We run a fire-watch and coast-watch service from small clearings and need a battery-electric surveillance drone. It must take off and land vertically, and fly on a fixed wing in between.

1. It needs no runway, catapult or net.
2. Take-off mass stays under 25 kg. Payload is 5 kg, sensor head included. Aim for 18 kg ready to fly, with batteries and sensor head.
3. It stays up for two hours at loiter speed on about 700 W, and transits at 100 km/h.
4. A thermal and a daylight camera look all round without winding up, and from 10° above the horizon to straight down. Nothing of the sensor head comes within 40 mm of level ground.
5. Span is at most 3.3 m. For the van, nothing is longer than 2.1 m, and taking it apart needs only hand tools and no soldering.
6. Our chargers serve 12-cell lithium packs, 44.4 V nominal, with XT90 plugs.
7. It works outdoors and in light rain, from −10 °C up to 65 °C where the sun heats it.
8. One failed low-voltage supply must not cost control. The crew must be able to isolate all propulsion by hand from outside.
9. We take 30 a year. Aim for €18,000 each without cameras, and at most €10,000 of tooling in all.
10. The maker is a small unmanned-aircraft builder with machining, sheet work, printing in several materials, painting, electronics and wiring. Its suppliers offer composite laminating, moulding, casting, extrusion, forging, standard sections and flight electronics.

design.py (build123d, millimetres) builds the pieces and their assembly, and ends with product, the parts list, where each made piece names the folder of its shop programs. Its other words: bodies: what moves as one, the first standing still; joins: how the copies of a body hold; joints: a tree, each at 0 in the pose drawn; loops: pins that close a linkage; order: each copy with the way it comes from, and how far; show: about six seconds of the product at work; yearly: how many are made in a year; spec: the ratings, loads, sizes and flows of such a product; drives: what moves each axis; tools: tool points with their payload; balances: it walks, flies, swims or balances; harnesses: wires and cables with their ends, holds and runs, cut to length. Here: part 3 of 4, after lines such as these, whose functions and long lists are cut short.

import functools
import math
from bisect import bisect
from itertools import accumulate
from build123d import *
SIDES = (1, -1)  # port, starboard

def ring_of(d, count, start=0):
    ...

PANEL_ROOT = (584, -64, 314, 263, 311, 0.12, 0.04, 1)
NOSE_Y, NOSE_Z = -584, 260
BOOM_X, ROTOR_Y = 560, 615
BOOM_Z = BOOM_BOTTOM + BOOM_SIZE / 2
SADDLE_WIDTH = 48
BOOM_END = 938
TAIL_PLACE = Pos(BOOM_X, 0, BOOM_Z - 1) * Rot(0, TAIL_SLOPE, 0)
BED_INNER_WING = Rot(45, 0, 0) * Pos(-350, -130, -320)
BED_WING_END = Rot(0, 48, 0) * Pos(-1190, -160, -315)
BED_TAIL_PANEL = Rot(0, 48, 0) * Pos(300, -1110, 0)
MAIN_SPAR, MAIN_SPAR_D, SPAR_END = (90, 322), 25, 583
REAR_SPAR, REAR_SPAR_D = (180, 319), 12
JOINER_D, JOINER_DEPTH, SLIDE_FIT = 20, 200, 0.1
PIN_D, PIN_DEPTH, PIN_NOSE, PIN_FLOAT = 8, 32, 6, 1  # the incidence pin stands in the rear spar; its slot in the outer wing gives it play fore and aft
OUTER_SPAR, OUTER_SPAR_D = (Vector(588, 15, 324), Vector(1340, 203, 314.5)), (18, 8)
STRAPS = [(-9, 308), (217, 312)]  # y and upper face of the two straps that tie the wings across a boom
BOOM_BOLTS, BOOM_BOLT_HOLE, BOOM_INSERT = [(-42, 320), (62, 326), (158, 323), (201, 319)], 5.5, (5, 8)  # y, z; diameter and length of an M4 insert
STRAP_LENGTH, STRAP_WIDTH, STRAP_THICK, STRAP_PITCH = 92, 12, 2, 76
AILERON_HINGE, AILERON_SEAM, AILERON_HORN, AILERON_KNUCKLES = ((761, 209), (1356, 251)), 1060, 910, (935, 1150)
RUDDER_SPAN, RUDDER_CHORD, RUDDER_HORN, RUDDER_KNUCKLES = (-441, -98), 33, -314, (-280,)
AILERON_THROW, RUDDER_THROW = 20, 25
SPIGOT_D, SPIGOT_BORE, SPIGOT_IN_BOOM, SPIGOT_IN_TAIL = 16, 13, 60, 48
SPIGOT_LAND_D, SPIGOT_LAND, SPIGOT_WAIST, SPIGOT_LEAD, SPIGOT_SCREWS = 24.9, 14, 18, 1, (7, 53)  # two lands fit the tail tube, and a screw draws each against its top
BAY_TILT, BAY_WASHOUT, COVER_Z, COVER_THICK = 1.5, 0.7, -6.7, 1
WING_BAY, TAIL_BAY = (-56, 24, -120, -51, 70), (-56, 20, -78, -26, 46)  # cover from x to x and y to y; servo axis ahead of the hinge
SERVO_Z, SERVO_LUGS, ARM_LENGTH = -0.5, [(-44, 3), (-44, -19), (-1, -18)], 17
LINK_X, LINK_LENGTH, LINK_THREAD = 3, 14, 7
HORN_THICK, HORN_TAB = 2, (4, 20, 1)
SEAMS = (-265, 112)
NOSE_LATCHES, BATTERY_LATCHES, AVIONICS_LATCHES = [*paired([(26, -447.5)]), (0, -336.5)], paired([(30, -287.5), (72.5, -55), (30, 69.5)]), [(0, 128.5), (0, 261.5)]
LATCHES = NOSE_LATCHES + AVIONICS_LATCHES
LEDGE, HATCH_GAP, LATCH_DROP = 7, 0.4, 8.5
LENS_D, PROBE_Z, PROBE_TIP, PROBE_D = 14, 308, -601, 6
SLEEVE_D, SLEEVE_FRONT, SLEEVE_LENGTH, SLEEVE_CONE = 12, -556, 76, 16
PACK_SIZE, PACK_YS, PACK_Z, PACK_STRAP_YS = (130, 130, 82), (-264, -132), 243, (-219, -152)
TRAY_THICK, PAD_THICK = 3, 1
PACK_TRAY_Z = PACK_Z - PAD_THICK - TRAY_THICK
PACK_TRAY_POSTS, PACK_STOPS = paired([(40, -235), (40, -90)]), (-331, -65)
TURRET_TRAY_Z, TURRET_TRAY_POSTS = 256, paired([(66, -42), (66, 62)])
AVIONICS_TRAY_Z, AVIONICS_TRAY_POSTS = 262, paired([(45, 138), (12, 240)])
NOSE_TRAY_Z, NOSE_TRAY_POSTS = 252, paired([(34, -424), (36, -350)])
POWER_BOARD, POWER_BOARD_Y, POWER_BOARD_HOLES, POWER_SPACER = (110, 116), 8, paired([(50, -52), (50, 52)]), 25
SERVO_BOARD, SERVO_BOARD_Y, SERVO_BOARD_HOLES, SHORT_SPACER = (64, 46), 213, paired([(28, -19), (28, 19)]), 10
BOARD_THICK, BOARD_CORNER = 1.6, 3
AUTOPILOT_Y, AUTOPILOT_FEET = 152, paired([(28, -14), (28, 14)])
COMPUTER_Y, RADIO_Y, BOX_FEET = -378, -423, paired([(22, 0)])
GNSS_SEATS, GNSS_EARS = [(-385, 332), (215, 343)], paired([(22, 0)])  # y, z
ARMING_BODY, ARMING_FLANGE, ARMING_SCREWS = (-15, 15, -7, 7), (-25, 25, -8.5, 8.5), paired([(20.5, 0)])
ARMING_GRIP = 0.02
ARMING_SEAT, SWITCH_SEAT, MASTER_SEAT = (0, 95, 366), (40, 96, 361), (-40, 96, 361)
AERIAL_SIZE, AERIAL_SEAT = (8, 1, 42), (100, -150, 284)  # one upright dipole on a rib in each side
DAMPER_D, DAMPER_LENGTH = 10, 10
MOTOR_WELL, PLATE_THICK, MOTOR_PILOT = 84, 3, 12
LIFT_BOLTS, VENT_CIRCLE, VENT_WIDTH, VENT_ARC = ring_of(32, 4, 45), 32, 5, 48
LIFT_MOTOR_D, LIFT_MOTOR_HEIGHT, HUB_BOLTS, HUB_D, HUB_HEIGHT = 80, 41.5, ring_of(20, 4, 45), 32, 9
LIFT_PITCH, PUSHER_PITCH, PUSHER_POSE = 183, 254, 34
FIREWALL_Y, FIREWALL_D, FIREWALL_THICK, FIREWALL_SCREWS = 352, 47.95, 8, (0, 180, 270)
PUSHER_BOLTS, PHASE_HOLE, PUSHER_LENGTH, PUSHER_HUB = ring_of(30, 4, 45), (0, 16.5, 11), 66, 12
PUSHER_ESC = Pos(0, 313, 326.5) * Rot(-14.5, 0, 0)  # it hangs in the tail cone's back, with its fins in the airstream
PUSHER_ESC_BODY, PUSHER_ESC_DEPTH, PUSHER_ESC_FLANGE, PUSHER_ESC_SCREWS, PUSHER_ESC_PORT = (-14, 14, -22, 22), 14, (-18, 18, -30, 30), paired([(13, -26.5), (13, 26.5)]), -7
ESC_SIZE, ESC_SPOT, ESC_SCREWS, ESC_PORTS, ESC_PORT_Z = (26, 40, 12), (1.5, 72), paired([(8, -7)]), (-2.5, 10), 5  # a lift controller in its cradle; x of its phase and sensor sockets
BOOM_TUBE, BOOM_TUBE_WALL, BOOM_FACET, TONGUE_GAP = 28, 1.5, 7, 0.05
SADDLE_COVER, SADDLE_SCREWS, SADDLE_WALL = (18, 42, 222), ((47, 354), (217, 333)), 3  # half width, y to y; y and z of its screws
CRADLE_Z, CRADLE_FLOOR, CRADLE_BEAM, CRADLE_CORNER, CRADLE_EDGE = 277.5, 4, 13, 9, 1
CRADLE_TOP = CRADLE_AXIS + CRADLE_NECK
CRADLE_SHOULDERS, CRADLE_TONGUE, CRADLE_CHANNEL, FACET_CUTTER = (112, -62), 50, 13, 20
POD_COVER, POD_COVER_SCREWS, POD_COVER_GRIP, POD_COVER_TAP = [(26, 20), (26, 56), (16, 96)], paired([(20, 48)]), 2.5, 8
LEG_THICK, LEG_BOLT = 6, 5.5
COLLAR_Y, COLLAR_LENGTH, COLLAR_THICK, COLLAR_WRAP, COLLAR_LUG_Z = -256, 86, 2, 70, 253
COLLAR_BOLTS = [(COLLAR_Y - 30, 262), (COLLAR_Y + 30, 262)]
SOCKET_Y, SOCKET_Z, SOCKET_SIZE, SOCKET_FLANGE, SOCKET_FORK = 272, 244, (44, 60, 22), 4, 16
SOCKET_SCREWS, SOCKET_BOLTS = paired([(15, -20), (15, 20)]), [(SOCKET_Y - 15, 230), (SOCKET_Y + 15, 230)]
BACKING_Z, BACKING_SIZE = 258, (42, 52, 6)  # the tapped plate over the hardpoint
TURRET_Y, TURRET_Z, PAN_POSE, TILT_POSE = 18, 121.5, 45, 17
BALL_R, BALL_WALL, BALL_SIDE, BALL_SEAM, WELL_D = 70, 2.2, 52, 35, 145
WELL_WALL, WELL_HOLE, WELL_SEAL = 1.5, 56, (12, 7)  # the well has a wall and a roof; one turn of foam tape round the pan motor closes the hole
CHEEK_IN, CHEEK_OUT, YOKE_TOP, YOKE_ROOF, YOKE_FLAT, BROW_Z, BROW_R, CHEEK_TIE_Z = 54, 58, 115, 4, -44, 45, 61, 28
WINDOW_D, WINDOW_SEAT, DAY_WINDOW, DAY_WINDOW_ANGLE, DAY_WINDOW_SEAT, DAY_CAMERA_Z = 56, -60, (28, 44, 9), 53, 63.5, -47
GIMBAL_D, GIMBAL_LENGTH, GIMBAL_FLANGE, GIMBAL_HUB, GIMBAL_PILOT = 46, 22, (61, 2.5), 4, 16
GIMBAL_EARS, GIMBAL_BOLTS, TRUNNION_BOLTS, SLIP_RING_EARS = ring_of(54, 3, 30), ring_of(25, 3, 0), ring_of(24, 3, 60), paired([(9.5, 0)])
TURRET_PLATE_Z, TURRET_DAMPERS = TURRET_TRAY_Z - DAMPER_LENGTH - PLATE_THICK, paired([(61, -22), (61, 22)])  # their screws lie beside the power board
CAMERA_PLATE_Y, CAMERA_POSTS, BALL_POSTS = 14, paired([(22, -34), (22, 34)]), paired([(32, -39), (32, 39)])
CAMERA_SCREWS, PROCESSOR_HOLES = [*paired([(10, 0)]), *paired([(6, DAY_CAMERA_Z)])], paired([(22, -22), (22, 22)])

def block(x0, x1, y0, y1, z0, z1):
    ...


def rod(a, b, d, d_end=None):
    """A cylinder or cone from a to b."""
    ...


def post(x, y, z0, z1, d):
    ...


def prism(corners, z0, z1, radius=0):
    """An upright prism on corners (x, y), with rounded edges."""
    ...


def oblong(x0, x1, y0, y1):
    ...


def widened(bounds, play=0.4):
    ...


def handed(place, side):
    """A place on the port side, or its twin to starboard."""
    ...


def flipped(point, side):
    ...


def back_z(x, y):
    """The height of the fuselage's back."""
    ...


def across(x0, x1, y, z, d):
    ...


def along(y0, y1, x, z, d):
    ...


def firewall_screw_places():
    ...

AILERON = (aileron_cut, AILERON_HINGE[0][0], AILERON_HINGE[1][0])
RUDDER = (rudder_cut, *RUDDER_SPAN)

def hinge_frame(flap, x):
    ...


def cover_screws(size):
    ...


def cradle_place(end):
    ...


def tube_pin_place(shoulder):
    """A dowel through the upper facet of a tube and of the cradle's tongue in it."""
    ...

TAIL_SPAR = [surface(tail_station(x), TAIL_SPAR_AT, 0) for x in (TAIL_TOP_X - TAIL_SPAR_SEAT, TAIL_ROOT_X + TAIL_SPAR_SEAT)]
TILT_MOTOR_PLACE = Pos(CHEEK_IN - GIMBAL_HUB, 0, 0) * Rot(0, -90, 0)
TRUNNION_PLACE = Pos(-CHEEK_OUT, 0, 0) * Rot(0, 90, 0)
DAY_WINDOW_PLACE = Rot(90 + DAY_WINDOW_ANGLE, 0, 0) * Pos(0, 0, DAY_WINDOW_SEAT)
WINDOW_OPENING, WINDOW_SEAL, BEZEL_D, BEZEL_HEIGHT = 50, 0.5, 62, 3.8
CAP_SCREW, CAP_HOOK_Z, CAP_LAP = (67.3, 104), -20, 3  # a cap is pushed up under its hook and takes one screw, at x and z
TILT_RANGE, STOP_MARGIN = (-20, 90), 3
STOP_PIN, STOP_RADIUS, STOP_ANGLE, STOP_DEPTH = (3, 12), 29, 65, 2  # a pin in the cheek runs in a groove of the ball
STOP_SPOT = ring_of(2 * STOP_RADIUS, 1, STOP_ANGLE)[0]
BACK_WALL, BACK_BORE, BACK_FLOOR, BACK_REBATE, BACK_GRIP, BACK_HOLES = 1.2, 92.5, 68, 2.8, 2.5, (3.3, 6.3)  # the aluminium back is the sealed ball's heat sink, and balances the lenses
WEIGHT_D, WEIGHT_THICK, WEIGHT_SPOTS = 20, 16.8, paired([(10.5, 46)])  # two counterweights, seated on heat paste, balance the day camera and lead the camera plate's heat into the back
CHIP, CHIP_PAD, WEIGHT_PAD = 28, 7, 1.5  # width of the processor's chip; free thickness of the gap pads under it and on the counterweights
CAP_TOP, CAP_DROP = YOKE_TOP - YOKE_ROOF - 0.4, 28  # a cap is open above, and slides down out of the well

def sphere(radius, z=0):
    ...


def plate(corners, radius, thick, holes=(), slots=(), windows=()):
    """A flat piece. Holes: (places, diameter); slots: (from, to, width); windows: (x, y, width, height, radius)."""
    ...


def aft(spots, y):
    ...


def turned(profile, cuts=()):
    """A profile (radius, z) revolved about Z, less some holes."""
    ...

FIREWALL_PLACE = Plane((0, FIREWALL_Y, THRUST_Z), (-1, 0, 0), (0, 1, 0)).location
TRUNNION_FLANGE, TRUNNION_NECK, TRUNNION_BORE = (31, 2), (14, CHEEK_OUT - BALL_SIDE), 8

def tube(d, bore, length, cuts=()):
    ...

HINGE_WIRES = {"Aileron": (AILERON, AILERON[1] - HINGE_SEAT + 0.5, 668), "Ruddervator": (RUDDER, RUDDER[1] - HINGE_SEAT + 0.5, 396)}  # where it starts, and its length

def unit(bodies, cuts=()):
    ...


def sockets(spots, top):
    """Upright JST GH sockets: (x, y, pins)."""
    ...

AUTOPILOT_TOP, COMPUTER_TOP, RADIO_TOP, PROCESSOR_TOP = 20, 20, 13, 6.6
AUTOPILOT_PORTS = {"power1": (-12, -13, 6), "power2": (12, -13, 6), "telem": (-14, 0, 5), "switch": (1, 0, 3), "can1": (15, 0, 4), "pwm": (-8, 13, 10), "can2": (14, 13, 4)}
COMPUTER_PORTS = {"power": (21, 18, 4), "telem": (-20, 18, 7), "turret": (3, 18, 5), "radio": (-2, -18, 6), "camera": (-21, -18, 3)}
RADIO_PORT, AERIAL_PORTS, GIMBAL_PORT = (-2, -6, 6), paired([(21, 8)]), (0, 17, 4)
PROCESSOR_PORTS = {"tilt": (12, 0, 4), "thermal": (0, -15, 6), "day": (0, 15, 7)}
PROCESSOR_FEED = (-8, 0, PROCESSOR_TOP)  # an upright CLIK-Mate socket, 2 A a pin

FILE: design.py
def make_master_switch():
    return turned([(0, -14), (5, -14), (5, 0), (7, 0), (6.5, 2), (3, 2), (3, 5), (1.4, 5), (2.2, 13), (0, 14)])


def make_link_aerial():
    width, thick, height = AERIAL_SIZE
    return unit([block(-width / 2, width / 2, -thick, 0, 0, height)])


def make_pack_strap():
    width, top, under = PACK_SIZE[0], PACK_SIZE[2], PACK_Z - PACK_TRAY_Z
    with BuildPart() as strap:
        with BuildSketch(Plane.XZ):
            with Locations((0, (top - under) / 2)):
                RectangleRounded(width + 2.4, top + under + 2.4, 7.2)
                RectangleRounded(width, top + under, 6, mode=Mode.SUBTRACT)
        extrude(amount=10, both=True)
    return strap.part


def make_servo():
    return unit([block(-40, -5, -23, 7, -5, 5), *[prism(oblong(x - 5, x + 5, y - 3.5, y + 3.5), -1, 1, 1) for x, y in SERVO_LUGS]], [across(-10, 0, 0, 0, 5.06), *[post(x, y, -2, 2, 2.6) for x, y in SERVO_LUGS]])


def make_servo_arm():
    return unit([across(-10, 0, 0, 0, 5), across(-1, 1, 0, 0, 8), block(-1, 1, -2.5, 2.5, -ARM_LENGTH, 0), across(-1, 1, 0, -ARM_LENGTH, 6)], [across(-2, 2, 0, -ARM_LENGTH, 2.1)])


def make_link_ball():
    return unit([sphere(2.6) & block(-2, 2, -3, 3, -3, 3)], [across(-3, 3, 0, 0, 2.1)])


def make_link_socket():
    return unit([across(-1.3, 1.3, 0, 0, 7.6), along(3.2, LINK_LENGTH, 0, 0, 3.6)], [sphere(2.63), along(LINK_LENGTH - LINK_THREAD - 1, LINK_LENGTH, 0, 0, 2)])


def make_gimbal_stator():
    (flange, thick), r = GIMBAL_FLANGE, GIMBAL_D / 2
    return turned([(16.5, 0), (flange / 2, 0), (flange / 2, thick), (r, thick), (r, GIMBAL_LENGTH - 1), (r - 1, GIMBAL_LENGTH), (6.3, GIMBAL_LENGTH), (6.3, 15), (8.53, 15), (8.53, 3), (16.5, 3)],
                  [*[post(x, y, 0, thick, 3.4) for x, y in GIMBAL_EARS], *[post(x, y, GIMBAL_LENGTH - 6, GIMBAL_LENGTH, 2) for x, y in SLIP_RING_EARS], *sockets([GIMBAL_PORT], GIMBAL_LENGTH)])


def make_gimbal_rotor():
    pilot = GIMBAL_PILOT / 2
    return turned([(6.6, -GIMBAL_HUB - 2), (pilot - 0.4, -GIMBAL_HUB - 2), (pilot, -GIMBAL_HUB - 1.6), (pilot, -GIMBAL_HUB), (16, -GIMBAL_HUB), (16, 3), (8.5, 3), (8.5, 14.5), (6.6, 14.5)],
                  [post(x, y, -GIMBAL_HUB, 2, 3) for x, y in GIMBAL_BOLTS])


def make_slip_ring_case():
    return turned([(0, 2), (12, 2), (12, 0), (6.2, 0), (6.2, -20), (2.53, -20), (2.53, -18.03), (4.03, -18.03), (4.03, -3), (0, -3)], [post(x, y, 0, 2, 2.4) for x, y in SLIP_RING_EARS])


def make_slip_ring_rotor():
    return unit([post(0, 0, -26, -18, 5), post(0, 0, -18, -3, 8)])


def make_thermal_camera():
    """It stands on its back and looks along +Z."""
    return unit([prism(oblong(-17, 17, -17, 17), 0, 34, 3), rod((0, 0, 34), (0, 0, 52), 30, 48), post(0, 0, 52, 69, 48)],
                [*[post(x, y, 0, 5, 3) for x, y in CAMERA_SCREWS[:2]], post(0, 0, 67, 70, 42), block(-4.7, 4.7, 13.8, 18, 12.7, 17.3)])


def make_day_camera():
    return unit([prism(oblong(-10, 10, -10, 10), 0, 18, 2), post(0, 0, 18, 38, 16)], [*[post(x, 0, 0, 5, 3) for x, _ in CAMERA_SCREWS[2:]], post(0, 0, 37, 39, 12), block(-11, -6.8, -4.7, 4.7, 7.7, 12.3)])


def make_video_processor():
    return unit([prism(oblong(-26, 26, -26, 26), 0, BOARD_THICK, 3), block(-17, 17, -18.5, 18.5, BOARD_THICK, PROCESSOR_TOP), block(-CHIP / 2, CHIP / 2, -CHIP / 2, CHIP / 2, -4, 0)],
                [*[post(x, y, -1, 3, 3.3) for x, y in PROCESSOR_HOLES], *sockets(PROCESSOR_PORTS.values(), PROCESSOR_TOP), Pos(PROCESSOR_FEED) * block(-7.3, 7.3, -3, 3, -4.2, 1)])


def make_chip_pad():
    return plate(oblong(-CHIP / 2, CHIP / 2, -CHIP / 2, CHIP / 2), 1, CHIP_PAD, [(CAMERA_SCREWS[:2], 6)])


def make_weight_pad():
    return tube(WEIGHT_D, 0, WEIGHT_PAD)


def make_autopilot():
    return unit([prism(oblong(-33, 33, -19, 19), 0, 3, 4), prism(oblong(-22, 22, -18.5, 18.5), 3, AUTOPILOT_TOP, 3)], [*[post(x, y, 0, 3, 3.4) for x, y in AUTOPILOT_FEET], *sockets(AUTOPILOT_PORTS.values(), AUTOPILOT_TOP)])


def make_computer():
    return unit([prism(oblong(-30, 30, -23, 23), 0, COMPUTER_TOP, 3)], [*[post(x, y, 0, 5, 3) for x, y in BOX_FEET], *sockets(COMPUTER_PORTS.values(), COMPUTER_TOP), *[block(x - 1.5, x + 1.5, -12, 12, 13, 21) for x in range(-25, 26, 5)]])


def make_radio():
    return unit([prism(oblong(-26, 26, -16, 16), 0, RADIO_TOP, 3)], [*[post(x, y, 0, 5, 3) for x, y in BOX_FEET], *sockets([RADIO_PORT], RADIO_TOP), *[post(x, y, RADIO_TOP - 1, RADIO_TOP, 4.4) for x, y in AERIAL_PORTS]])


def make_gnss_antenna():
    """It hangs by its ears, whose upper faces lie at z = 0."""
    return unit([prism(oblong(-17, 17, -17, 17), -9, 3, 5), prism(oblong(-26, 26, -4, 4), -2, 0, 3)], [*[post(x, y, -3, 1, 2.6) for x, y in GNSS_EARS], *[block(-3.4, 3.4, y, y * 1.4, -7.3, -2.7) for y in (-13.8, 13.8)]])


def make_nose_camera():
    return unit([post(0, 0, 0, 11, LENS_D), sphere(8.5, 6) & post(0, 0, 11, 16, LENS_D), block(-9, 9, -9, 9, -14, 0)], [block(-2.8, 2.8, -2.3, 2.3, -15, -10.8)])


def make_air_data_probe():
    return turned([(0, -16), (6, -16), (6, 0), (PROBE_D / 2, 0), (PROBE_D / 2, 123), (1.5, 125), (0.8, 125), (0.8, 115), (0, 115)], [block(-3.4, 3.4, -2.3, 2.3, -17, -12.8)])


def make_arming_socket():
    return unit([prism(oblong(*ARMING_FLANGE), 0, 2, 3), block(*ARMING_BODY, -17, 0)], [block(*widened(ARMING_BODY, -2), -12, 3), *[post(x, y, -1, 3, 2.6) for x, y in ARMING_SCREWS]])


def make_arming_plug():
    return unit([block(*widened(ARMING_BODY, ARMING_GRIP - 2), -12, 2), prism(oblong(*ARMING_BODY), 2, 12, 3)], [along(-8, 8, 0, 7.5, 4)])


def make_safety_switch():
    return turned([(0, -12), (5, -12), (5, 0), (7, 0), (6.5, 2), (4, 2), (4, 4), (0, 4)])


def make_outer_spar():
    (root, tip), length = OUTER_SPAR_D, (OUTER_SPAR[1] - OUTER_SPAR[0]).length
    return turned([(root / 2 - 1.5, 0), (root / 2, 0), (tip / 2, length), (tip / 2 - 1, length)])


def make_damper():
    r, h = DAMPER_D / 2, DAMPER_LENGTH
    return turned([(1.5, 0), (r, 0), (r, 2), (r - 1, h / 2), (r, h - 2), (r, h), (1.5, h), (1.5, h - 4), (0, h - 4), (0, 4), (1.5, 4)])


# ---------------------------------------------------------------- standard parts

CAP_HEADS = {2: (3.8, 2, 1.5), 3: (5.5, 3, 2.5), 4: (7, 4, 3), 5: (8.5, 5, 4)}  # ISO 4762: diameter, height, key
BUTTON_HEADS = {3: (5.7, 1.65, 2), 4: (7.6, 2.2, 2.5)}  # ISO 7380
TAPPING_HEADS = {2.2: (4.2, 1.8), 2.9: (5.5, 2.4)}
NUTS = {2: (4, 1.6, 0), 5: (8, 4.7, 1.5), 8: (13, 6.8, 2.4)}  # across flats, height, nylon collar


def hexagon(flats, z0, z1):
    return prism(ring_of(flats / math.cos(math.pi / 6), 6), z0, z1)


def make_cap_screw(d, length):
    head, height, key = CAP_HEADS[d]
    return turned([(0, -length), (d / 2, -length), (d / 2, 0), (head / 2, 0), (head / 2, 0.9 * height), (0.45 * head, height), (0, height)], [hexagon(key, height / 2, height)])


def make_button_screw(d, length):
    head, height, key = BUTTON_HEADS[d]
    return turned([(0, -length), (d / 2, -length), (d / 2, 0), (head / 2, 0), (head / 2, 0.2 * height), (0.42 * head, 0.6 * height), (0.25 * head, height), (0, height)], [hexagon(key, 0.4, height)])


def make_tapping_screw(d, length):
    head, height = TAPPING_HEADS[d]
    return turned([(0, -length), (0.1 * d, -length), (d / 2, 0.8 * d - length), (d / 2, 0), (head / 2, 0), (head / 2, height / 2), (head / 3, height), (0, height)],
                  [Rot(0, 0, turn) * block(-d / 2, d / 2, -0.25, 0.25, height / 2, height) for turn in (0, 90)])


def make_sunk_screw():
    return turned([(0, -8), (1.5, -8), (1.5, -1.85), (3.35, 0), (0, 0)], [hexagon(2, -1.3, 0)])


def make_dowel(d, length):
    return turned([(0, 0), (0.4 * d, 0), (d / 2, d / 10), (d / 2, length - d / 10), (0.4 * d, length), (0, length)])


def make_nut(d):
    flats, height, collar = NUTS[d]
    return unit([hexagon(flats, 0, height), post(0, 0, 0, height + collar, 0.9 * flats)], [post(0, 0, -1, 20, d)])


def make_spacer(length):
    return unit([hexagon(5.5, 0, length)], [post(0, 0, 0, length, 3)])


def make_insert(thread_d, d, length):
    return turned([(thread_d / 2, 0), (thread_d / 2, -length), (d / 2, -length), (d / 2, 0)])


# ---------------------------------------------------------------- where each copy goes, what holds it and when it is fitted

# "thread lock" is a nylon patch on a screw, and a drop of thread locker on a nut.

PLACES, JOINS, JOINTS, LOOPS, DRIVES = {}, [], [], [], []
BODIES = {"airframe": []}
OVER = Rot(180, 0, 0)

UP, DOWN, AFT, AHEAD, PORT, STARBOARD = (0, 0, 1), (0, 0, -1), (0, 1, 0), (0, -1, 0), (1, 0, 0), (-1, 0, 0)
UPRIGHT = Plane.YZ.location  # stands a flat piece up in Y and Z


def put(piece, *places, body=None):
    """Places copies of a piece and gives their names."""
    first = len(PLACES.setdefault(piece, []))
    PLACES[piece] += places or [Location()]
    names = [f"{piece}-{k + 1}" for k in range(first, len(PLACES[piece]))]
    if body:
        BODIES.setdefault(body, []).extend(names)
    return names


def spots(at, points, z, turn=Location()):
    return [at * Pos(x, y, z) * turn for x, y in points]


def pointing(origin, way, x_dir=None):
    return Plane(origin=Vector(origin), x_dir=x_dir, z_dir=Vector(way)).location


def point(at, *xyz):
    return [round(v, 4) for v in (at * Pos(*xyz)).position]


def way(at, *xyz):
    return [round(v, 6) for v in ((at * Pos(*xyz)).position - at.position).normalized()]


def step(names, source=UP, travel=40):
    return {"put": names, "from": list(source), "travel": travel}


def group(name, steps, source, travel):
    return [{"group": name, "steps": [{"put": steps[0]["put"]}, *steps[1:]]}, step(["@" + name], source, travel)]


def into_cove(names, at):
    """A control surface comes from above, and goes forward into its cove."""
    return {"put": names, "path": [list(Vector(way(at, 0, 1, 0)) * 4), list(Vector(way(at, 0, 0, 1)) * 40)]}


def join(names, *others, by="glue"):
    JOINS.extend([a, b, by] for a in names for other in others for b in other)
    return names


def hinge(name, on, at, axis, limits=None, drive=None):
    JOINTS.append({"name": name, "type": "hinge", "on": on, "moves": name, "at": list(at), "axis": list(axis), **({"range": list(limits)} if limits else {})})
    if drive:
        DRIVES.append(dict(zip(("joint", "by", "rated", "peak", "speed"), (name, *drive))))


def hand(side):
    return "Port" if side > 0 else "Starboard"


def servo_place(at, size, toward):
    return at * Pos(0, -size[4], SERVO_Z) * Rot(0, 90 - 90 * toward, 0)


def fit_linkage(kind, name, at, size, toward, surface_copy, throw, pose=0):
    """Servo, cover, horn and pushrod: a parallelogram that turns the surface as far as the arm. The servo's shaft points toward +X or -X."""
    reach, arm, link = size[4], name + " servo", name + " pushrod"
    crank, lever = at * Pos(0, -reach, SERVO_Z) * Rot(pose, 0, 0), at * Rot(pose, 0, 0)
    outward, turn = Rot(0, 90 * toward, 0), Rot(0, 0, 90 - 90 * toward)
    pins = [p * Pos(toward * LINK_X, 0, -ARM_LENGTH) for p in (crank, lever)]
    axis, run = Vector(way(at, 1, 0, 0)), (pins[1].position - pins[0].position).normalized()
    servo = put("Servo", servo_place(at, size, toward)) + put("Servo arm", crank * turn, body=arm)
    lug_screws = put("Cover screw", *spots(at, [(toward * x, y - reach) for x, y in SERVO_LUGS], SERVO_Z - 1, OVER))
    cover = put("Wing servo cover" if kind == "Aileron" else "Tail servo cover", at * Pos(0, 0, COVER_Z + (toward < 0) * COVER_THICK) * Rot(0, 90 - 90 * toward, 0))
    screws = put("Cover screw", *spots(at, [(toward * x, y) for x, y in cover_screws(size)], COVER_Z, OVER))
    horn = join(put("Horn", lever * Pos(-HORN_THICK / 2, 0, 0) * UPRIGHT, body=name), surface_copy)
    pushrod = put(kind + " pushrod", pointing(pins[0].position + run * (LINK_LENGTH - LINK_THREAD), run), body=link)
    ends = [put("Link socket", pointing(p.position, axis.cross(run * s), axis), body=link) + put("Link ball", p, body=body) for p, s, body in zip(pins, SIDES, (arm, name))]
    bolts = [put("Link screw", p * Pos(2 * toward, 0, 0) * outward, body=body)[0] for p, body in zip(pins, (arm, name))]
    nuts = [put("Link nut, thread lock", p * Pos(-toward * (LINK_X + 1), 0, 0) * outward * OVER, body=body)[0] for p, body in zip(pins, (arm, name))]
    hinge(name, "airframe", at.position, axis, (-throw - pose, throw - pose), (servo, 0.8, 1.5, 400))
    hinge(arm, "airframe", crank.position, axis)
    hinge(link, arm, pins[0].position, axis)
    LOOPS.append({"between": [link, name], "at": list(pins[1].position), "axis": list(axis)})
    below = way(at, 0, 0, -1)
    return [step(servo, below), step(lug_screws, below), step(cover, below), step(screws, below), step(horn, way(lever, 0, 0, -1)),
            *group(link, [step(pushrod), step(ends[0], -run), step(ends[1], run)], axis * toward, 15), step(bolts, axis * toward, 15), step(nuts, -axis * toward, 10)]


def fit_hinge_wire(kind, at, side):
    flap, start, _ = HINGE_WIRES[kind]
    return put(kind + " hinge wire", handed(at * hinge_frame(flap, start) * Rot(0, 90, 0), side))


def motor_place(side, end):
    return Pos(side * BOOM_X, 0, 0) * cradle_place(end) * Pos(0, 0, CRADLE_FLOOR)


def esc_place(side, end):
    return motor_place(side, end) * Pos(ESC_SPOT)


def fit_boom(side):
    """The steps that build and fit a boom, and those that fit its propellers."""
    at, out = Pos(side * BOOM_X, 0, 0), (side, 0, 0)
    skins = [put(name, at) for name in ("Front pod", "Front pod taper", "Front boom sleeve", "Boom saddle", "Rear boom sleeve", "Rear pod", "Rear pod taper")]
    front_pod, front_taper, sleeve, saddle, rear_sleeve, rear_pod, rear_taper = skins
    for ahead, behind in zip(skins, skins[1:]):
        join(ahead, behind)
    cradles = put("Front cradle", at * cradle_place(-1)), put("Rear cradle", at * cradle_place(1))
    spar, tail_spar = join(put("Boom tube", at), *skins[1:-1], *cradles), join(put("Tail tube", at), cradles[1], rear_taper)
    liner = join(put("Collar liner", at * Pos(0, COLLAR_Y, BOOM_Z)), sleeve)
    collar = join(put("Leg collar", at * Pos(0, COLLAR_Y, BOOM_Z)), liner, by="clamp")
    grip = LEG_THICK / 2 + COLLAR_THICK

    def pinned(end, shoulder, tube_copy):
        place = at * cradle_place(end) * tube_pin_place(shoulder)
        return step(join(put("Tube pin", place), cradles[end > 0], tube_copy), way(place, *UP))

    steps = [step(saddle), step(spar, AHEAD, 600), step(sleeve, AHEAD, 440), {"put": liner, "in_place": "wound"}, step(collar, AHEAD, 300),
             step(front_taper, AHEAD, 230), step(cradles[0], AHEAD, 130), pinned(-1, CRADLE_SHOULDERS[0], spar), step(front_pod, AHEAD, 100),
             step(rear_sleeve, AFT, 220), step(rear_pod, AFT, 60), step(cradles[1], AFT, 230), pinned(1, CRADLE_SHOULDERS[0], spar),
             step(tail_spar, AFT, 70), pinned(1, CRADLE_SHOULDERS[1], tail_spar), step(rear_taper, AFT, 290),
             step(put("Front leg", at * Pos(-LEG_THICK / 2, 0, 0) * UPRIGHT), DOWN),
             step(put("Leg bolt", *[at * pointing((grip, y, z), PORT) for y, z in COLLAR_BOLTS]), PORT), step(put("Leg nut", *[at * pointing((-grip, y, z), STARBOARD) for y, z in COLLAR_BOLTS]), STARBOARD)]
    propellers = []
    for end, where in ((-1, "Front"), (1, "Rear")):
        name, seat = f"{hand(side)} {where} rotor".lower(), motor_place(side, end)
        top = LIFT_MOTOR_HEIGHT + HUB_HEIGHT
        motor = put("Lift motor stator", seat) + put("Lift motor bell", seat, body=name)
        steps += [*group(name + " drive", [step(motor), step(put("Motor controller", esc_place(side, end)), way(seat, *AFT))], UP, 60),  # they are plugged together on the bench, and go in and out as one
                  step(put("Motor screw, thread lock", *spots(seat, LIFT_BOLTS, -CRADLE_FLOOR, OVER)), DOWN), step(put("Controller screw, thread lock", *spots(esc_place(side, end), ESC_SCREWS, ESC_SIZE[2]))),
                  step(put(where + " pod cover", at)), step(put("Medium screw, thread lock", *spots(seat, POD_COVER_SCREWS, CRADLE_TOP + POD_COVER_GRIP - CRADLE_FLOOR)))]
        propellers += [step(put("Lift propeller CCW" if side * end < 0 else "Lift propeller CW", seat * Pos(0, 0, top - HUB_HEIGHT / 2), body=name)),
                       step(put("Rotor clamp", seat * Pos(0, 0, top), body=name)), step(put("Hub screw, thread lock", *spots(seat, HUB_BOLTS, top + 2), body=name))]
        hinge(name, "airframe", seat.position, UP, drive=(motor, 1.9, 2.9, 36000))  # 30 and 45 A at 0.064 N m/A; hover takes 1.55 N m, and 1.87 at the full 25 kg
    return group(hand(side) + " boom", steps, out, 100), propellers


def fit_outer_wing(side, inner):
    named, out = lambda piece, at=Location(), **k: put(f"{hand(side)} {piece}", handed(at, side), **k), (side, 0, 0)
    name, at, pose = hand(side).lower() + " aileron", handed(hinge_frame(AILERON, AILERON_HORN), side), AILERON_THROW * (side < 0)
    swing = hinge_frame(AILERON, AILERON_HORN) * Rot(pose, 0, 0) * hinge_frame(AILERON, AILERON_HORN).inverse()
    root, end, tip = named("outer wing"), named("wing end", BED_WING_END.inverse()), named("wing tip")
    sweep, line = flipped((OUTER_SPAR[1] - OUTER_SPAR[0]).normalized(), side), way(at, side, 0, 0)
    spar = join(put("Outer spar", pointing(flipped(OUTER_SPAR[0], side), sweep)), root, end)
    join(end, root, tip)
    halves = named("inner aileron", swing, body=name), named("outer aileron", swing, body=name)
    join(*halves)
    inserts = [join(put("Insert", *[Pos(side * (BOOM_X + s * STRAP_PITCH / 2), y, z) * OVER for y, z in STRAPS]), wing, by="press") for s, wing in ((1, root), (-1, inner))]
    steps = [step(root), step(spar, -sweep, 800), step(end, sweep, 420), {"group": name, "steps": [{"put": halves[0]}, step(halves[1], line)]}, into_cove(["@" + name], at),
             step(join(fit_hinge_wire("Aileron", Location(), side), end), line, 700), step(tip, out), *fit_linkage("Aileron", name, at, WING_BAY, side, halves[0], AILERON_THROW, pose),
             step(join(put("Wing joiner", pointing((side * (PANEL_ROOT[0] - JOINER_DEPTH), *MAIN_SPAR), out)), root), (-side, 0, 0), 220),
             step(inserts[0], DOWN)]
    pin = join(put("Incidence pin", pointing((side * (PANEL_ROOT[0] - PIN_DEPTH), *REAR_SPAR), out)), ["Rear spar-1"])
    straps = put("Wing strap", *[Pos(side * BOOM_X, y, z - STRAP_THICK) for y, z in STRAPS])
    screws = put("Short screw, thread lock", *[Pos(side * BOOM_X + s * STRAP_PITCH / 2, y, z - STRAP_THICK) * OVER for y, z in STRAPS for s in SIDES])
    return [step(inserts[1], DOWN), step(straps, out, 90), step(pin, out), *group(hand(side) + " outer wing", steps, out, 220), step(screws, DOWN)]


def fit_tail():
    arch = put("Tail arch")
    steps, pins = [step(arch)], []
    for side in SIDES:
        named = lambda piece, at, **more: put(f"{hand(side)} {piece}", handed(at, side), **more)
        name, at = hand(side).lower() + " ruddervator", handed(TAIL_PLACE * hinge_frame(RUDDER, RUDDER_HORN), side)
        down = way(at, side, 0, 0)
        panel, root, flap = named("tail panel", TAIL_PLACE * BED_TAIL_PANEL.inverse()), named("tail root", Location()), named("ruddervator", TAIL_PLACE, body=name)
        spar = join(put("Tail spar", handed(TAIL_PLACE * pointing(TAIL_SPAR[0], TAIL_SPAR[1] - TAIL_SPAR[0]), side)), arch, panel, root)
        join(panel, arch, root)
        steps += [step(spar, down), step(panel, down, 540), into_cove(flap, at), step(join(fit_hinge_wire("Ruddervator", TAIL_PLACE, side), panel), down, 430),
                  *fit_linkage("Ruddervator", name, at, TAIL_BAY, -side, flap, RUDDER_THROW), step(root, down, 50),
                  step(join(put("Tail spigot", pointing((side * BOOM_X, BOOM_END - SPIGOT_IN_BOOM, BOOM_Z), AFT, STARBOARD)), root), AHEAD, 60)]
        pins += [step(put("Short screw, thread lock", *[Pos(side * BOOM_X, BOOM_END - SPIGOT_IN_BOOM + y, BOOM_Z + BOOM_TUBE / 2) for y in SPIGOT_SCREWS]))]
    return group("tail", steps, AFT, 80) + pins


PAN_PLACE = Pos(0, TURRET_Y, TURRET_Z) * Rot(0, 0, PAN_POSE)
TILT_PLACE = PAN_PLACE * Rot(TILT_POSE, 0, 0)
TILT_STATOR_PLACE = TILT_PLACE * TILT_MOTOR_PLACE * Rot(0, 0, 120)
PAN_MOTOR_PLACE = Pos(0, TURRET_Y, TURRET_PLATE_Z - GIMBAL_FLANGE[1])
CAMERA_PLACE = TILT_PLACE * Pos(0, CAMERA_PLATE_Y, 0) * Rot(90, 0, 0)  # +Z along the line of sight
PROCESSOR_PLACE = CAMERA_PLACE * Pos(0, 0, -PLATE_THICK - SHORT_SPACER) * OVER


def fit_turret():
    sight, back, right, left = way(TILT_PLACE, 0, -1, 0), way(TILT_PLACE, 0, 1, 0), way(PAN_PLACE, 1, 0, 0), way(PAN_PLACE, -1, 0, 0)
    ball = lambda piece, *places: put(piece, *places, body="tilt")
    yoke = lambda piece, *places: put(piece, *places, body="pan")
    front, frame_copy = ball("Ball front", TILT_PLACE), yoke("Yoke", PAN_PLACE)
    seats = spots(CAMERA_PLACE, WEIGHT_SPOTS, -PLATE_THICK, OVER)
    carrier, weights = ball("Camera plate", CAMERA_PLACE * Pos(0, 0, -PLATE_THICK)), ball("Counterweight", *seats)
    cameras = [step(carrier), step(ball("Short spacer", *spots(CAMERA_PLACE, PROCESSOR_HOLES, -PLATE_THICK, OVER)), back),
               step(ball("Short screw, thread lock", *spots(CAMERA_PLACE, PROCESSOR_HOLES, 0)), sight), step(ball("Thermal camera", CAMERA_PLACE) + ball("Day camera", CAMERA_PLACE * Pos(0, DAY_CAMERA_Z, 0)), sight),
               step(ball("Short screw, thread lock", *spots(CAMERA_PLACE, CAMERA_SCREWS, -PLATE_THICK, OVER)), back), step(join(ball("Chip pad", CAMERA_PLACE * Pos(0, 0, -PLATE_THICK) * OVER), carrier), back),
               step(weights, back), step(ball("Weight screw, thread lock", *spots(CAMERA_PLACE, WEIGHT_SPOTS, 0)), sight),
               step([pad for weight, at in zip(weights, seats) for pad in join(ball("Weight pad", at * Pos(0, 0, WEIGHT_THICK)), [weight])], back)]
    seat = Pos(-BALL_SIDE, 0, 0) * Rot(0, 90, 0)
    trunnion = yoke("Trunnion", PAN_PLACE * TRUNNION_PLACE)
    housing = join(ball("Bearing housing", TILT_PLACE * seat), front)
    seal = join(ball("Window seal", TILT_PLACE * pointing((0, WINDOW_SEAT, 0), AHEAD)), front)
    bearing = join(ball("Bearing outer ring", TILT_PLACE * seat), housing, by="press") + yoke("Bearing inner ring", PAN_PLACE * seat)
    tilt = ball("Gimbal motor stator", TILT_STATOR_PLACE) + yoke("Gimbal motor rotor", PAN_PLACE * TILT_MOTOR_PLACE)
    ball_steps = [step(front), step(housing, left), step(seal, sight), step(join(ball("Thermal window", TILT_PLACE * pointing((0, WINDOW_SEAT - WINDOW_SEAL, 0), AHEAD)), seal), sight),
                  step(join(ball("Day window", TILT_PLACE * DAY_WINDOW_PLACE), front), way(TILT_PLACE * DAY_WINDOW_PLACE, 0, 0, 1)), step(bearing, left), *group("cameras", cameras, back, 110),
                  step(ball("Tray screw", *spots(CAMERA_PLACE, CAMERA_POSTS, -PLATE_THICK, OVER)), back), *group("tilt motor", [step(tilt)], right, 40),
                  step(ball("Tray screw", *spots(TILT_PLACE * TILT_MOTOR_PLACE, GIMBAL_EARS, 0, OVER)), right),
                  step(ball("Video processor", PROCESSOR_PLACE), back), step(ball("Short screw, thread lock", *spots(PROCESSOR_PLACE, PROCESSOR_HOLES, BOARD_THICK)), back),
                  step(join(ball("Ball gasket", TILT_PLACE), front), back), step(ball("Ball back", TILT_PLACE), back),
                  step(ball("Tray screw", *[TILT_PLACE * pointing((x, BALL_SEAM + BACK_GRIP, z), AFT) for x, z in BALL_POSTS]), back)]
    base, ring = Pos(0, TURRET_Y, TURRET_PLATE_Z), PAN_MOTOR_PLACE * Pos(0, 0, GIMBAL_LENGTH)
    pan = put("Gimbal motor stator", PAN_MOTOR_PLACE) + yoke("Gimbal motor rotor", PAN_MOTOR_PLACE * Rot(0, 0, PAN_POSE))
    slip_ring = put("Slip ring case", ring) + yoke("Slip ring rotor", ring)
    steps = [step(put("Turret plate", base)), step(put("Damper", *spots(base, TURRET_DAMPERS, PLATE_THICK))), step(put("Short screw, thread lock", *spots(base, TURRET_DAMPERS, 0, OVER)), DOWN),
             step(pan, DOWN), step(put("Short screw, thread lock", *spots(PAN_MOTOR_PLACE, GIMBAL_EARS, 0, OVER)), DOWN),
             {"put": join(put("Well seal", Pos(0, TURRET_Y, TURRET_TRAY_Z - WELL_SEAL[0] / 2)), pan[:1]), "in_place": "wound"},
             step(slip_ring), step(put("Slip ring screw, thread lock", *spots(ring, SLIP_RING_EARS, 2))),
             step(join(yoke("Slip ring bush", PAN_MOTOR_PLACE * Pos(0, 0, -GIMBAL_HUB)), slip_ring[1:], pan[1:], by="press"), DOWN),
             step(frame_copy, DOWN), step(join(yoke("Insert", *spots(PAN_PLACE * TRUNNION_PLACE, TRUNNION_BOLTS, 0, OVER)), frame_copy, by="press"), left),
             step(yoke("Medium screw, thread lock", *spots(PAN_PLACE, GIMBAL_BOLTS, YOKE_TOP - YOKE_ROOF, OVER)), DOWN, 170), *group("ball", ball_steps, DOWN, 150),
             step(trunnion, left), step(yoke("Short screw, thread lock", *spots(PAN_PLACE * TRUNNION_PLACE, TRUNNION_BOLTS, -TRUNNION_FLANGE[1], OVER)), left),
             step(yoke("Medium screw, thread lock", *spots(PAN_PLACE * TILT_MOTOR_PLACE, GIMBAL_BOLTS, CHEEK_IN - CHEEK_OUT - GIMBAL_HUB, OVER)), right),
             step(join(yoke("Tilt stop pin", PAN_PLACE * pointing((STOP_DEPTH - BALL_SIDE, *STOP_SPOT), STARBOARD)), frame_copy), left)]
    for at in (PAN_PLACE, PAN_PLACE * Rot(0, 0, 180)):
        out = way(at, *PORT)
        steps += [{"put": yoke("Cheek cap", at), "path": [[0, 0, -CAP_DROP], list(Vector(out) * 30)]}, step(yoke("Tray screw", at * pointing((CAP_SCREW[0], 0, CAP_SCREW[1]), PORT)), out)]
    hinge("pan", "airframe", PAN_PLACE.position, UP, drive=(pan, 0.2, 0.4, 120))
    hinge("tilt", "pan", PAN_PLACE.position, right, [end - TILT_POSE for end in TILT_RANGE], (tilt[::-1], 0.2, 0.4, 120))
    return [*group("turret", steps, DOWN, 90), step(put("Short screw, thread lock", *spots(base, TURRET_DAMPERS, PLATE_THICK + DAMPER_LENGTH + TRAY_THICK)), UP, 130)]


HERE = Location()
AUTOPILOT_PLACE = Pos(0, AUTOPILOT_Y, AVIONICS_TRAY_Z + TRAY_THICK + DAMPER_LENGTH)
POWER_BOARD_PLACE = Pos(0, POWER_BOARD_Y, TURRET_TRAY_Z + TRAY_THICK + POWER_SPACER)
SERVO_BOARD_PLACE = Pos(0, SERVO_BOARD_Y, AVIONICS_TRAY_Z + TRAY_THICK + SHORT_SPACER)
COMPUTER_PLACE, RADIO_PLACE = (Pos(0, y, NOSE_TRAY_Z + TRAY_THICK) for y in (COMPUTER_Y, RADIO_Y))
GNSS_PLACES = [Pos(0, y, z - 3) for y, z in GNSS_SEATS]
PROBE_PLACE, NOSE_CAMERA_PLACE = pointing((0, PROBE_TIP + 125, PROBE_Z), AHEAD, PORT), pointing((0, -570, NOSE_Z), AHEAD, PORT)
PUSHER_PLACE = FIREWALL_PLACE * Pos(0, 0, FIREWALL_THICK)


def fit_tray(name, z, posts, carried, feet, shift=0):
    """A tray with what is screwed to it from below; it passes its hatch so far aft of its place."""
    steps = [{"put": put(name, Pos(0, 0, z))}, step(carried), step(put("Short screw, thread lock", *spots(HERE, feet, z, OVER)), DOWN)]
    path = [[0, 0, 32], [0, shift, 0], [0, 0, 110]] if shift else [[0, 0, 140]]
    return [{"group": name.lower(), "steps": steps}, {"put": ["@" + name.lower()], "path": path}, step(put("Tray screw", *spots(HERE, posts, z + TRAY_THICK)), UP, 130)]


def fit_board(name, at, holes, thick, shift):
    return [{"put": put(name, at), "path": [[0, 0, 8], [0, shift, 0], [0, 0, 110]]}, step(put("Short screw, thread lock", *spots(at, holes, thick)), UP, 120)]


def fit_fuselage():
    centre, nose, rear = put("Centre fuselage"), put("Nose"), put("Rear fuselage")
    join(centre, nose, rear)
    tray, socket = put("Pack tray", Pos(0, 0, PACK_TRAY_Z)), Pos(0, SOCKET_Y, SOCKET_Z) * Rot(0, 180, 0)
    sleeve = join(put("Probe sleeve", pointing((0, SLEEVE_FRONT + SLEEVE_LENGTH, PROBE_Z), AHEAD)), nose)
    latches = [join(put("Insert", Pos(x, y, back_z(x, y) - LATCH_DROP)), (nose, centre, rear)[bisect(SEAMS, y)], by="press")[0] for x, y in LATCHES]
    latches += [join(put("Quarter-turn receptacle", Pos(x, y, back_z(x, y) - LATCH_DROP)), (nose, centre)[bisect(SEAMS, y)], by="press")[0] for x, y in BATTERY_LATCHES]
    pusher = put("Pusher motor stator", PUSHER_PLACE) + put("Pusher motor bell", PUSHER_PLACE, body="pusher")
    hinge("pusher", "airframe", PUSHER_PLACE.position, AFT, drive=(pusher, 1.1, 2.0, 48000))
    grip, firewall = SOCKET_FORK / 2, put("Firewall", FIREWALL_PLACE)
    return [{"put": centre}, step(join(put("Insert", *spots(HERE, PACK_TRAY_POSTS, PACK_TRAY_Z)), centre, by="press"), UP, 150),
            *group("pack tray", [step(tray), step(join(put("Pack stop", *[Pos(0, y + TRAY_THICK / 2, PACK_Z - PAD_THICK) * Rot(90, 0, 0) for y in PACK_STOPS]), tray))], AHEAD, 230),
            step(put("Sunk screw, thread lock", *spots(HERE, PACK_TRAY_POSTS, PACK_Z - PAD_THICK - 0.05)), UP, 150),
            *[step(join(put("Pack pad", Pos(0, y, PACK_Z - PAD_THICK)), tray), UP, 150) for y in PACK_YS],
            *group("nose", [step(nose), step(sleeve, AHEAD, 70), step(join(put("Air data probe", PROBE_PLACE), sleeve), AFT, 350), step(join(put("Nose camera", NOSE_CAMERA_PLACE), nose), AFT, 340)], AHEAD, 90),
            *group("tail cone", [step(rear), {"put": join(put("Leg backing plate", Pos(0, SOCKET_Y, BACKING_Z)), rear), "path": [[0, 0, 12], [0, -200, 0]]}], AFT, 40), step(latches),
            *[step(join(put(name + " hatch gasket"), *sections)) for name, sections in (("Nose", [nose]), ("Battery", [nose, centre]), ("Avionics", [rear]))],
            step(join(put("Firewall ring", PUSHER_PLACE * Rot(0, 180, 0)), rear), AFT, 60),
            *group("pusher drive", [step(firewall), step(join(put("Cable bush", FIREWALL_PLACE * Pos(*PHASE_HOLE[:2])), firewall), AFT), step(pusher, AFT),
                                    step(put("Pusher screw, thread lock", *spots(FIREWALL_PLACE, PUSHER_BOLTS, 0, OVER)), AHEAD)], AFT, 60),
            *[step(put("Medium screw, thread lock", at), way(at, 0, 0, 1), 14) for at in firewall_screw_places()],
            step(put("Leg socket", socket), DOWN), step(put("Socket bolt, thread lock", *spots(socket, SOCKET_SCREWS, SOCKET_FLANGE)), DOWN),
            step(put("Pusher controller", PUSHER_ESC), way(PUSHER_ESC, *UP)), step(put("Cover screw", *spots(PUSHER_ESC, PUSHER_ESC_SCREWS, 2)), way(PUSHER_ESC, *UP)),
            step(put("Rear leg", Pos(-LEG_THICK / 2, 0, 0) * UPRIGHT), DOWN), step(put("Rear leg bolt", *[pointing((grip, y, z), PORT) for y, z in SOCKET_BOLTS]), PORT),
            step(put("Leg nut", *[pointing((-grip, y, z), STARBOARD) for y, z in SOCKET_BOLTS]), STARBOARD),
            *fit_tray("Nose tray", NOSE_TRAY_Z, NOSE_TRAY_POSTS, put("Mission computer", COMPUTER_PLACE) + put("Data radio", RADIO_PLACE), aft(BOX_FEET, COMPUTER_Y) + aft(BOX_FEET, RADIO_Y)),
            *fit_tray("Turret tray", TURRET_TRAY_Z, TURRET_TRAY_POSTS, put("Long spacer", *spots(POWER_BOARD_PLACE, POWER_BOARD_HOLES, -POWER_SPACER)), aft(POWER_BOARD_HOLES, POWER_BOARD_Y), -132),
            *fit_tray("Avionics tray", AVIONICS_TRAY_Z, AVIONICS_TRAY_POSTS, put("Damper", *spots(AUTOPILOT_PLACE, AUTOPILOT_FEET, -DAMPER_LENGTH)) + put("Short spacer", *spots(SERVO_BOARD_PLACE, SERVO_BOARD_HOLES, -SHORT_SPACER)),
                      aft(AUTOPILOT_FEET, AUTOPILOT_Y) + aft(SERVO_BOARD_HOLES, SERVO_BOARD_Y), 5),
            *fit_turret(),
            *fit_board("Power board", POWER_BOARD_PLACE, POWER_BOARD_HOLES, BOARD_THICK, -6), *fit_board("Servo board", SERVO_BOARD_PLACE, SERVO_BOARD_HOLES, BOARD_THICK, 2),
            *fit_board("Autopilot", AUTOPILOT_PLACE, AUTOPILOT_FEET, 3, 2.4),
            *[{"put": join(put("Link aerial", Pos(flipped(AERIAL_SEAT, side))), centre), "path": [[0, -10, 0], [-side * 60, 0, 0], [0, 0, 110]]} for side in SIDES],
            step(join(put("Master switch", Pos(MASTER_SEAT)), centre)),
            step(put("Arming socket", Pos(ARMING_SEAT))), step(put("Cover screw", *spots(Pos(ARMING_SEAT), ARMING_SCREWS, 2))), step(join(put("Safety switch", Pos(SWITCH_SEAT)), centre))]


def fit_aircraft():
    order = fit_fuselage()
    inner = [put(hand(side) + " inner wing", handed(BED_INNER_WING.inverse(), side)) for side in SIDES]
    join(inner[0] + inner[1], ["Centre fuselage-1", "Rear fuselage-1"])
    order += [step(join(put(name, pointing((-SPAR_END, *spar), PORT)), [section], *inner), PORT, SPAR_END + 200)
              for name, spar, section in (("Main spar", MAIN_SPAR, "Centre fuselage-1"), ("Rear spar", REAR_SPAR, "Rear fuselage-1"))]
    booms = [fit_boom(side) for side in SIDES]
    for side, wing, (boom, _) in zip(SIDES, inner, booms):
        out = (side, 0, 0)
        bolts = lambda piece, x: put(piece, *[pointing((side * (BOOM_X + x), *spot), out) for spot in BOOM_BOLTS])
        order += [step(wing, out, 440), step(join(bolts("Boom insert", -SADDLE_WIDTH / 2), wing, by="press"), out), *boom, step(bolts("Boom washer", SADDLE_WIDTH / 2), out),
                  step(bolts("Boom bolt, thread lock", SADDLE_WIDTH / 2 + 0.8), out, 70), step(put("Saddle cover", Pos(side * BOOM_X, 0, 0))),
                  step(put("Cover screw", *[Pos(side * BOOM_X, y, z + 0.8) for y, z in SADDLE_SCREWS])), *fit_outer_wing(side, wing)]
    order += fit_tail()
    packs = put("Battery pack", *[Pos(0, y, PACK_Z) for y in PACK_YS])
    order += [{"put": packs[:1], "path": [[0, 60, 0], [0, 0, 150]]}, step(packs[1:], UP, 150)]
    order += [{"put": join(put("Pack strap", Pos(0, y, PACK_Z)), [pack], by="tie"), "in_place": "wound"} for y, pack in zip(PACK_STRAP_YS, packs)]  # it ties the tray too
    hub = PUSHER_PLACE * Pos(0, 0, PUSHER_LENGTH + PUSHER_HUB)
    order += booms[0][1] + booms[1][1] + [step(put(name, at, body="pusher"), AFT) for name, at in (
        ("Pusher propeller", hub * Pos(0, 0, -PUSHER_HUB / 2) * Rot(0, 0, -PUSHER_POSE) * OVER), ("Pusher washer", hub), ("Pusher nut", hub * Pos(0, 0, 1.6)))]
    for name, at in (("Nose hatch", GNSS_PLACES[0]), ("Avionics hatch", GNSS_PLACES[1])):
        order += group(name.lower(), [step(put(name)), step(put("GNSS antenna", at), DOWN), step(put("Cover screw", *spots(at, GNSS_EARS, -2, OVER)), DOWN)], UP, 60)
    studs = [Pos(x, y, back_z(x, y) - LATCH_DROP) for x, y in BATTERY_LATCHES]
    return order + [step(put("Battery hatch"), UP, 60), *[{**step(put("Quarter-turn stud", at)), "turn": {"at": list(at.position), "axis": list(UP), "angle": 90}} for at in studs],
                    step(put("Medium screw, thread lock", *[Pos(x, y, back_z(x, y) - LATCH_DROP + 4) for x, y in LATCHES])),
                    step(join(put("Arming plug", Pos(ARMING_SEAT)), ["Arming socket-1"], by="press"))]  # its sprung contacts hold it


ORDER = fit_aircraft()


# ---------------------------------------------------------------- wiring
# PACK1/2  44.4 V, each pack with its protection board, 70 A fuse and shunt: the autopilot reads both currents, and won't arm on one pack or on unequal ones
# VBAT     both packs in parallel: 19 A in cruise; for a minute or two 78 A in hover and 103 A at the full 25 kg; 122 A for the seconds of transition
# VMOT     VBAT behind the arming plug, which cuts all five drives: a 40 A fuse and one sleeved pair to each motor controller, 26 A
# RUN      the master switch stops all five converters; with its lead broken they run on
# +5VA/B   two converters, 0.6 A each: both supply inputs of the autopilot, which feeds the GNSS receivers and the air data probe over CAN
# +7V4A/B  two 5 A converters, one for the aileron and ruddervator of each side, with a fused tie between them; each servo has a 3 A fuse, and takes 1 A at work and 2.4 A stalled
# PAYLOAD  12 V converter, fuse 2 A: mission computer, and through it the radio and the nose camera
# TURRET   12 V converter, fuse 2 A: pan motor, and through the slip ring the video processor, tilt motor and cameras
# Each propeller motor has its controller, and each controller and servo one PWM output of the autopilot, which the safety switch holds off.
# A lift controller feeds and reads its motor's Hall sensor, by which it parks the propeller. All leads of a boom unplug under its saddle cover.
# The gimbal motors have their drivers and encoders inside, and take their orders from the video processor over CAN.

HARNESSES = []
SUPPLIES = ("PACK1", "PACK2", "VBAT", "VMOT", "PAYLOAD", "TURRET")
SIGNAL_COLOURS = ("white", "yellow", "blue", "green", "orange", "violet", "grey", "brown")
PHASES, CAN, ETHERNET = ("U", "V", "W"), ("CAN_H", "CAN_L"), ("TX_P", "TX_N", "RX_P", "RX_N")
LIFT_AMPS, LIFT_PHASE_AMPS, PUSHER_AMPS, PUSHER_PHASE_AMPS, SERVO_AMPS, SIGNAL_AMPS = 26, 29, 19, 23, 1, 0.01
XT90_AMPS = 90  # its rating for the minute or two of a hover
BALL_AMPS = 1.1  # processor, cameras and tilt motor
TURRET_NETS = ("TURRET", *CAN, *ETHERNET, "GND")
FREE_LENGTHS = {  # between the ends and holds of each harness, in the order of its runs
    "Outputs": [55], "Safety switch lead": [100], "Telemetry": [90, 125, 110, 105, 100, 100],
    "Computer supply": [140, 105, 110, 100], "Nose bus": [85, 125, 110, 105, 100, 150], "Probe bus": [85], "Rear bus": [95], "Radio lead": [55],
    "Nose camera lead": [95, 105], "Turret feed": [30, 39, 55, 95, 155, 105, 105, 125], "Slip ring lead": [110], "Ball lead": [17, 130], "Tilt motor lead": [100],
    "Thermal camera lead": [70], "Day camera lead": [75], "aileron lead": [335], "ruddervator lead": [455],
    "arming pair": [120], "Pusher power": [65, 100, 130], "Pusher phases": [85], "Pusher signal": [105], "Autopilot supply 1": [150, 65], "Autopilot supply 2": [150, 75], "Servo supply": [145, 100, 70],
    "Master switch lead": [165], "Front pack lead": [305], "Rear pack lead": [215], "aerial lead": [65, 105, 140],
    "front feed": [150, 380, 54], "rear feed": [150, 380, 84], "front power": [735], "rear power": [470], "front phases": [15], "rear phases": [15], "front sensor": [31], "rear sensor": [31],
    "front lead": [845], "rear lead": [380], "loom": [75, 505, 90, 55, 60, 65], "tail lead": [425, 50, 52, 320],
}


def named(prefix, nets):
    return [f"{prefix}_{net}" for net in nets]


def terminal(copy, by, at, spot, out, row=PORT, **more):
    return {"on": copy, "by": by, "at": point(at, *spot), "out": way(at, *out), "row": way(at, *row), **more}


def top_socket(copy, at, top, spot):
    return terminal(copy, f"JST GH {spot[2]}", at, (*spot[:2], top), UP, keyed="sockets of one size on a unit do the same job")


def on_board(name, reference, **more):
    return {"board": name + " board-1", "ref": reference, **more}


def inline(at, by, spot, out, row, mates, **more):
    return {"by": by, "at": point(at, *spot), "out": way(at, *out), "row": way(at, *row), "mates": mates, **more}


def breakout(spot, run, at=HERE):
    return {"at": point(at, *spot), "along": way(at, *run)}


def tied(copy, spot, run, at=HERE):
    return {"tie": copy, **breakout(spot, run, at)}


def taped(copy, spot, run):
    return {"by": "tape", "on": copy, **breakout(spot, run)}


def wire(net, a, b, size, amps, k=0):
    powered = net == "GND" or net[0] == "+" or net in SUPPLIES
    colour = "black" if net == "GND" else "red" if powered else SIGNAL_COLOURS[k % len(SIGNAL_COLOURS)]
    return [net, a, b, f"{size} {colour}", amps if powered or net.split("_")[-1] in PHASES else SIGNAL_AMPS]


def run(at, *via, cover="twisted"):
    """Ends and holds, with the points between them given in a place's frame."""
    return {"via": [point(at, *v) if isinstance(v, tuple) else v for v in via], **({"cover": cover} if cover else {})}


def harness(name, after, ends, holds, runs, wires, **more):
    lengths = iter(FREE_LENGTHS.get(name.removeprefix("Port ").removeprefix("Starboard "), []))
    for way_of_run in runs:
        *stops, last = way_of_run["via"]
        way_of_run["via"] = [v for stop in stops for v in ([stop, next(lengths, 0)] if isinstance(stop, str) else [stop])] + [last]
    HARNESSES.append({"name": name, "after": after, "ends": ends, "holds": holds, "runs": runs, "wires": wires, **more})


def lead(name, after, a, b, via, nets, size, amps, at=HERE, cover="twisted", **holds):
    """A harness with two ends, wired pin to pin."""
    harness(name, after, {"a": a, "b": b}, holds, [run(at, "a", *via, "b", cover=cover)], [wire(net, f"a.{k + 1}", f"b.{k + 1}", size, amps, k) for k, net in enumerate(nets)])

def autopilot(name):
    return top_socket("Autopilot-1", AUTOPILOT_PLACE, AUTOPILOT_TOP, AUTOPILOT_PORTS[name])


def computer(name):
    return top_socket("Mission computer-1", COMPUTER_PLACE, COMPUTER_TOP, COMPUTER_PORTS[name])


def processor(name):
    return top_socket("Video processor-1", PROCESSOR_PLACE, PROCESSOR_TOP, PROCESSOR_PORTS[name])
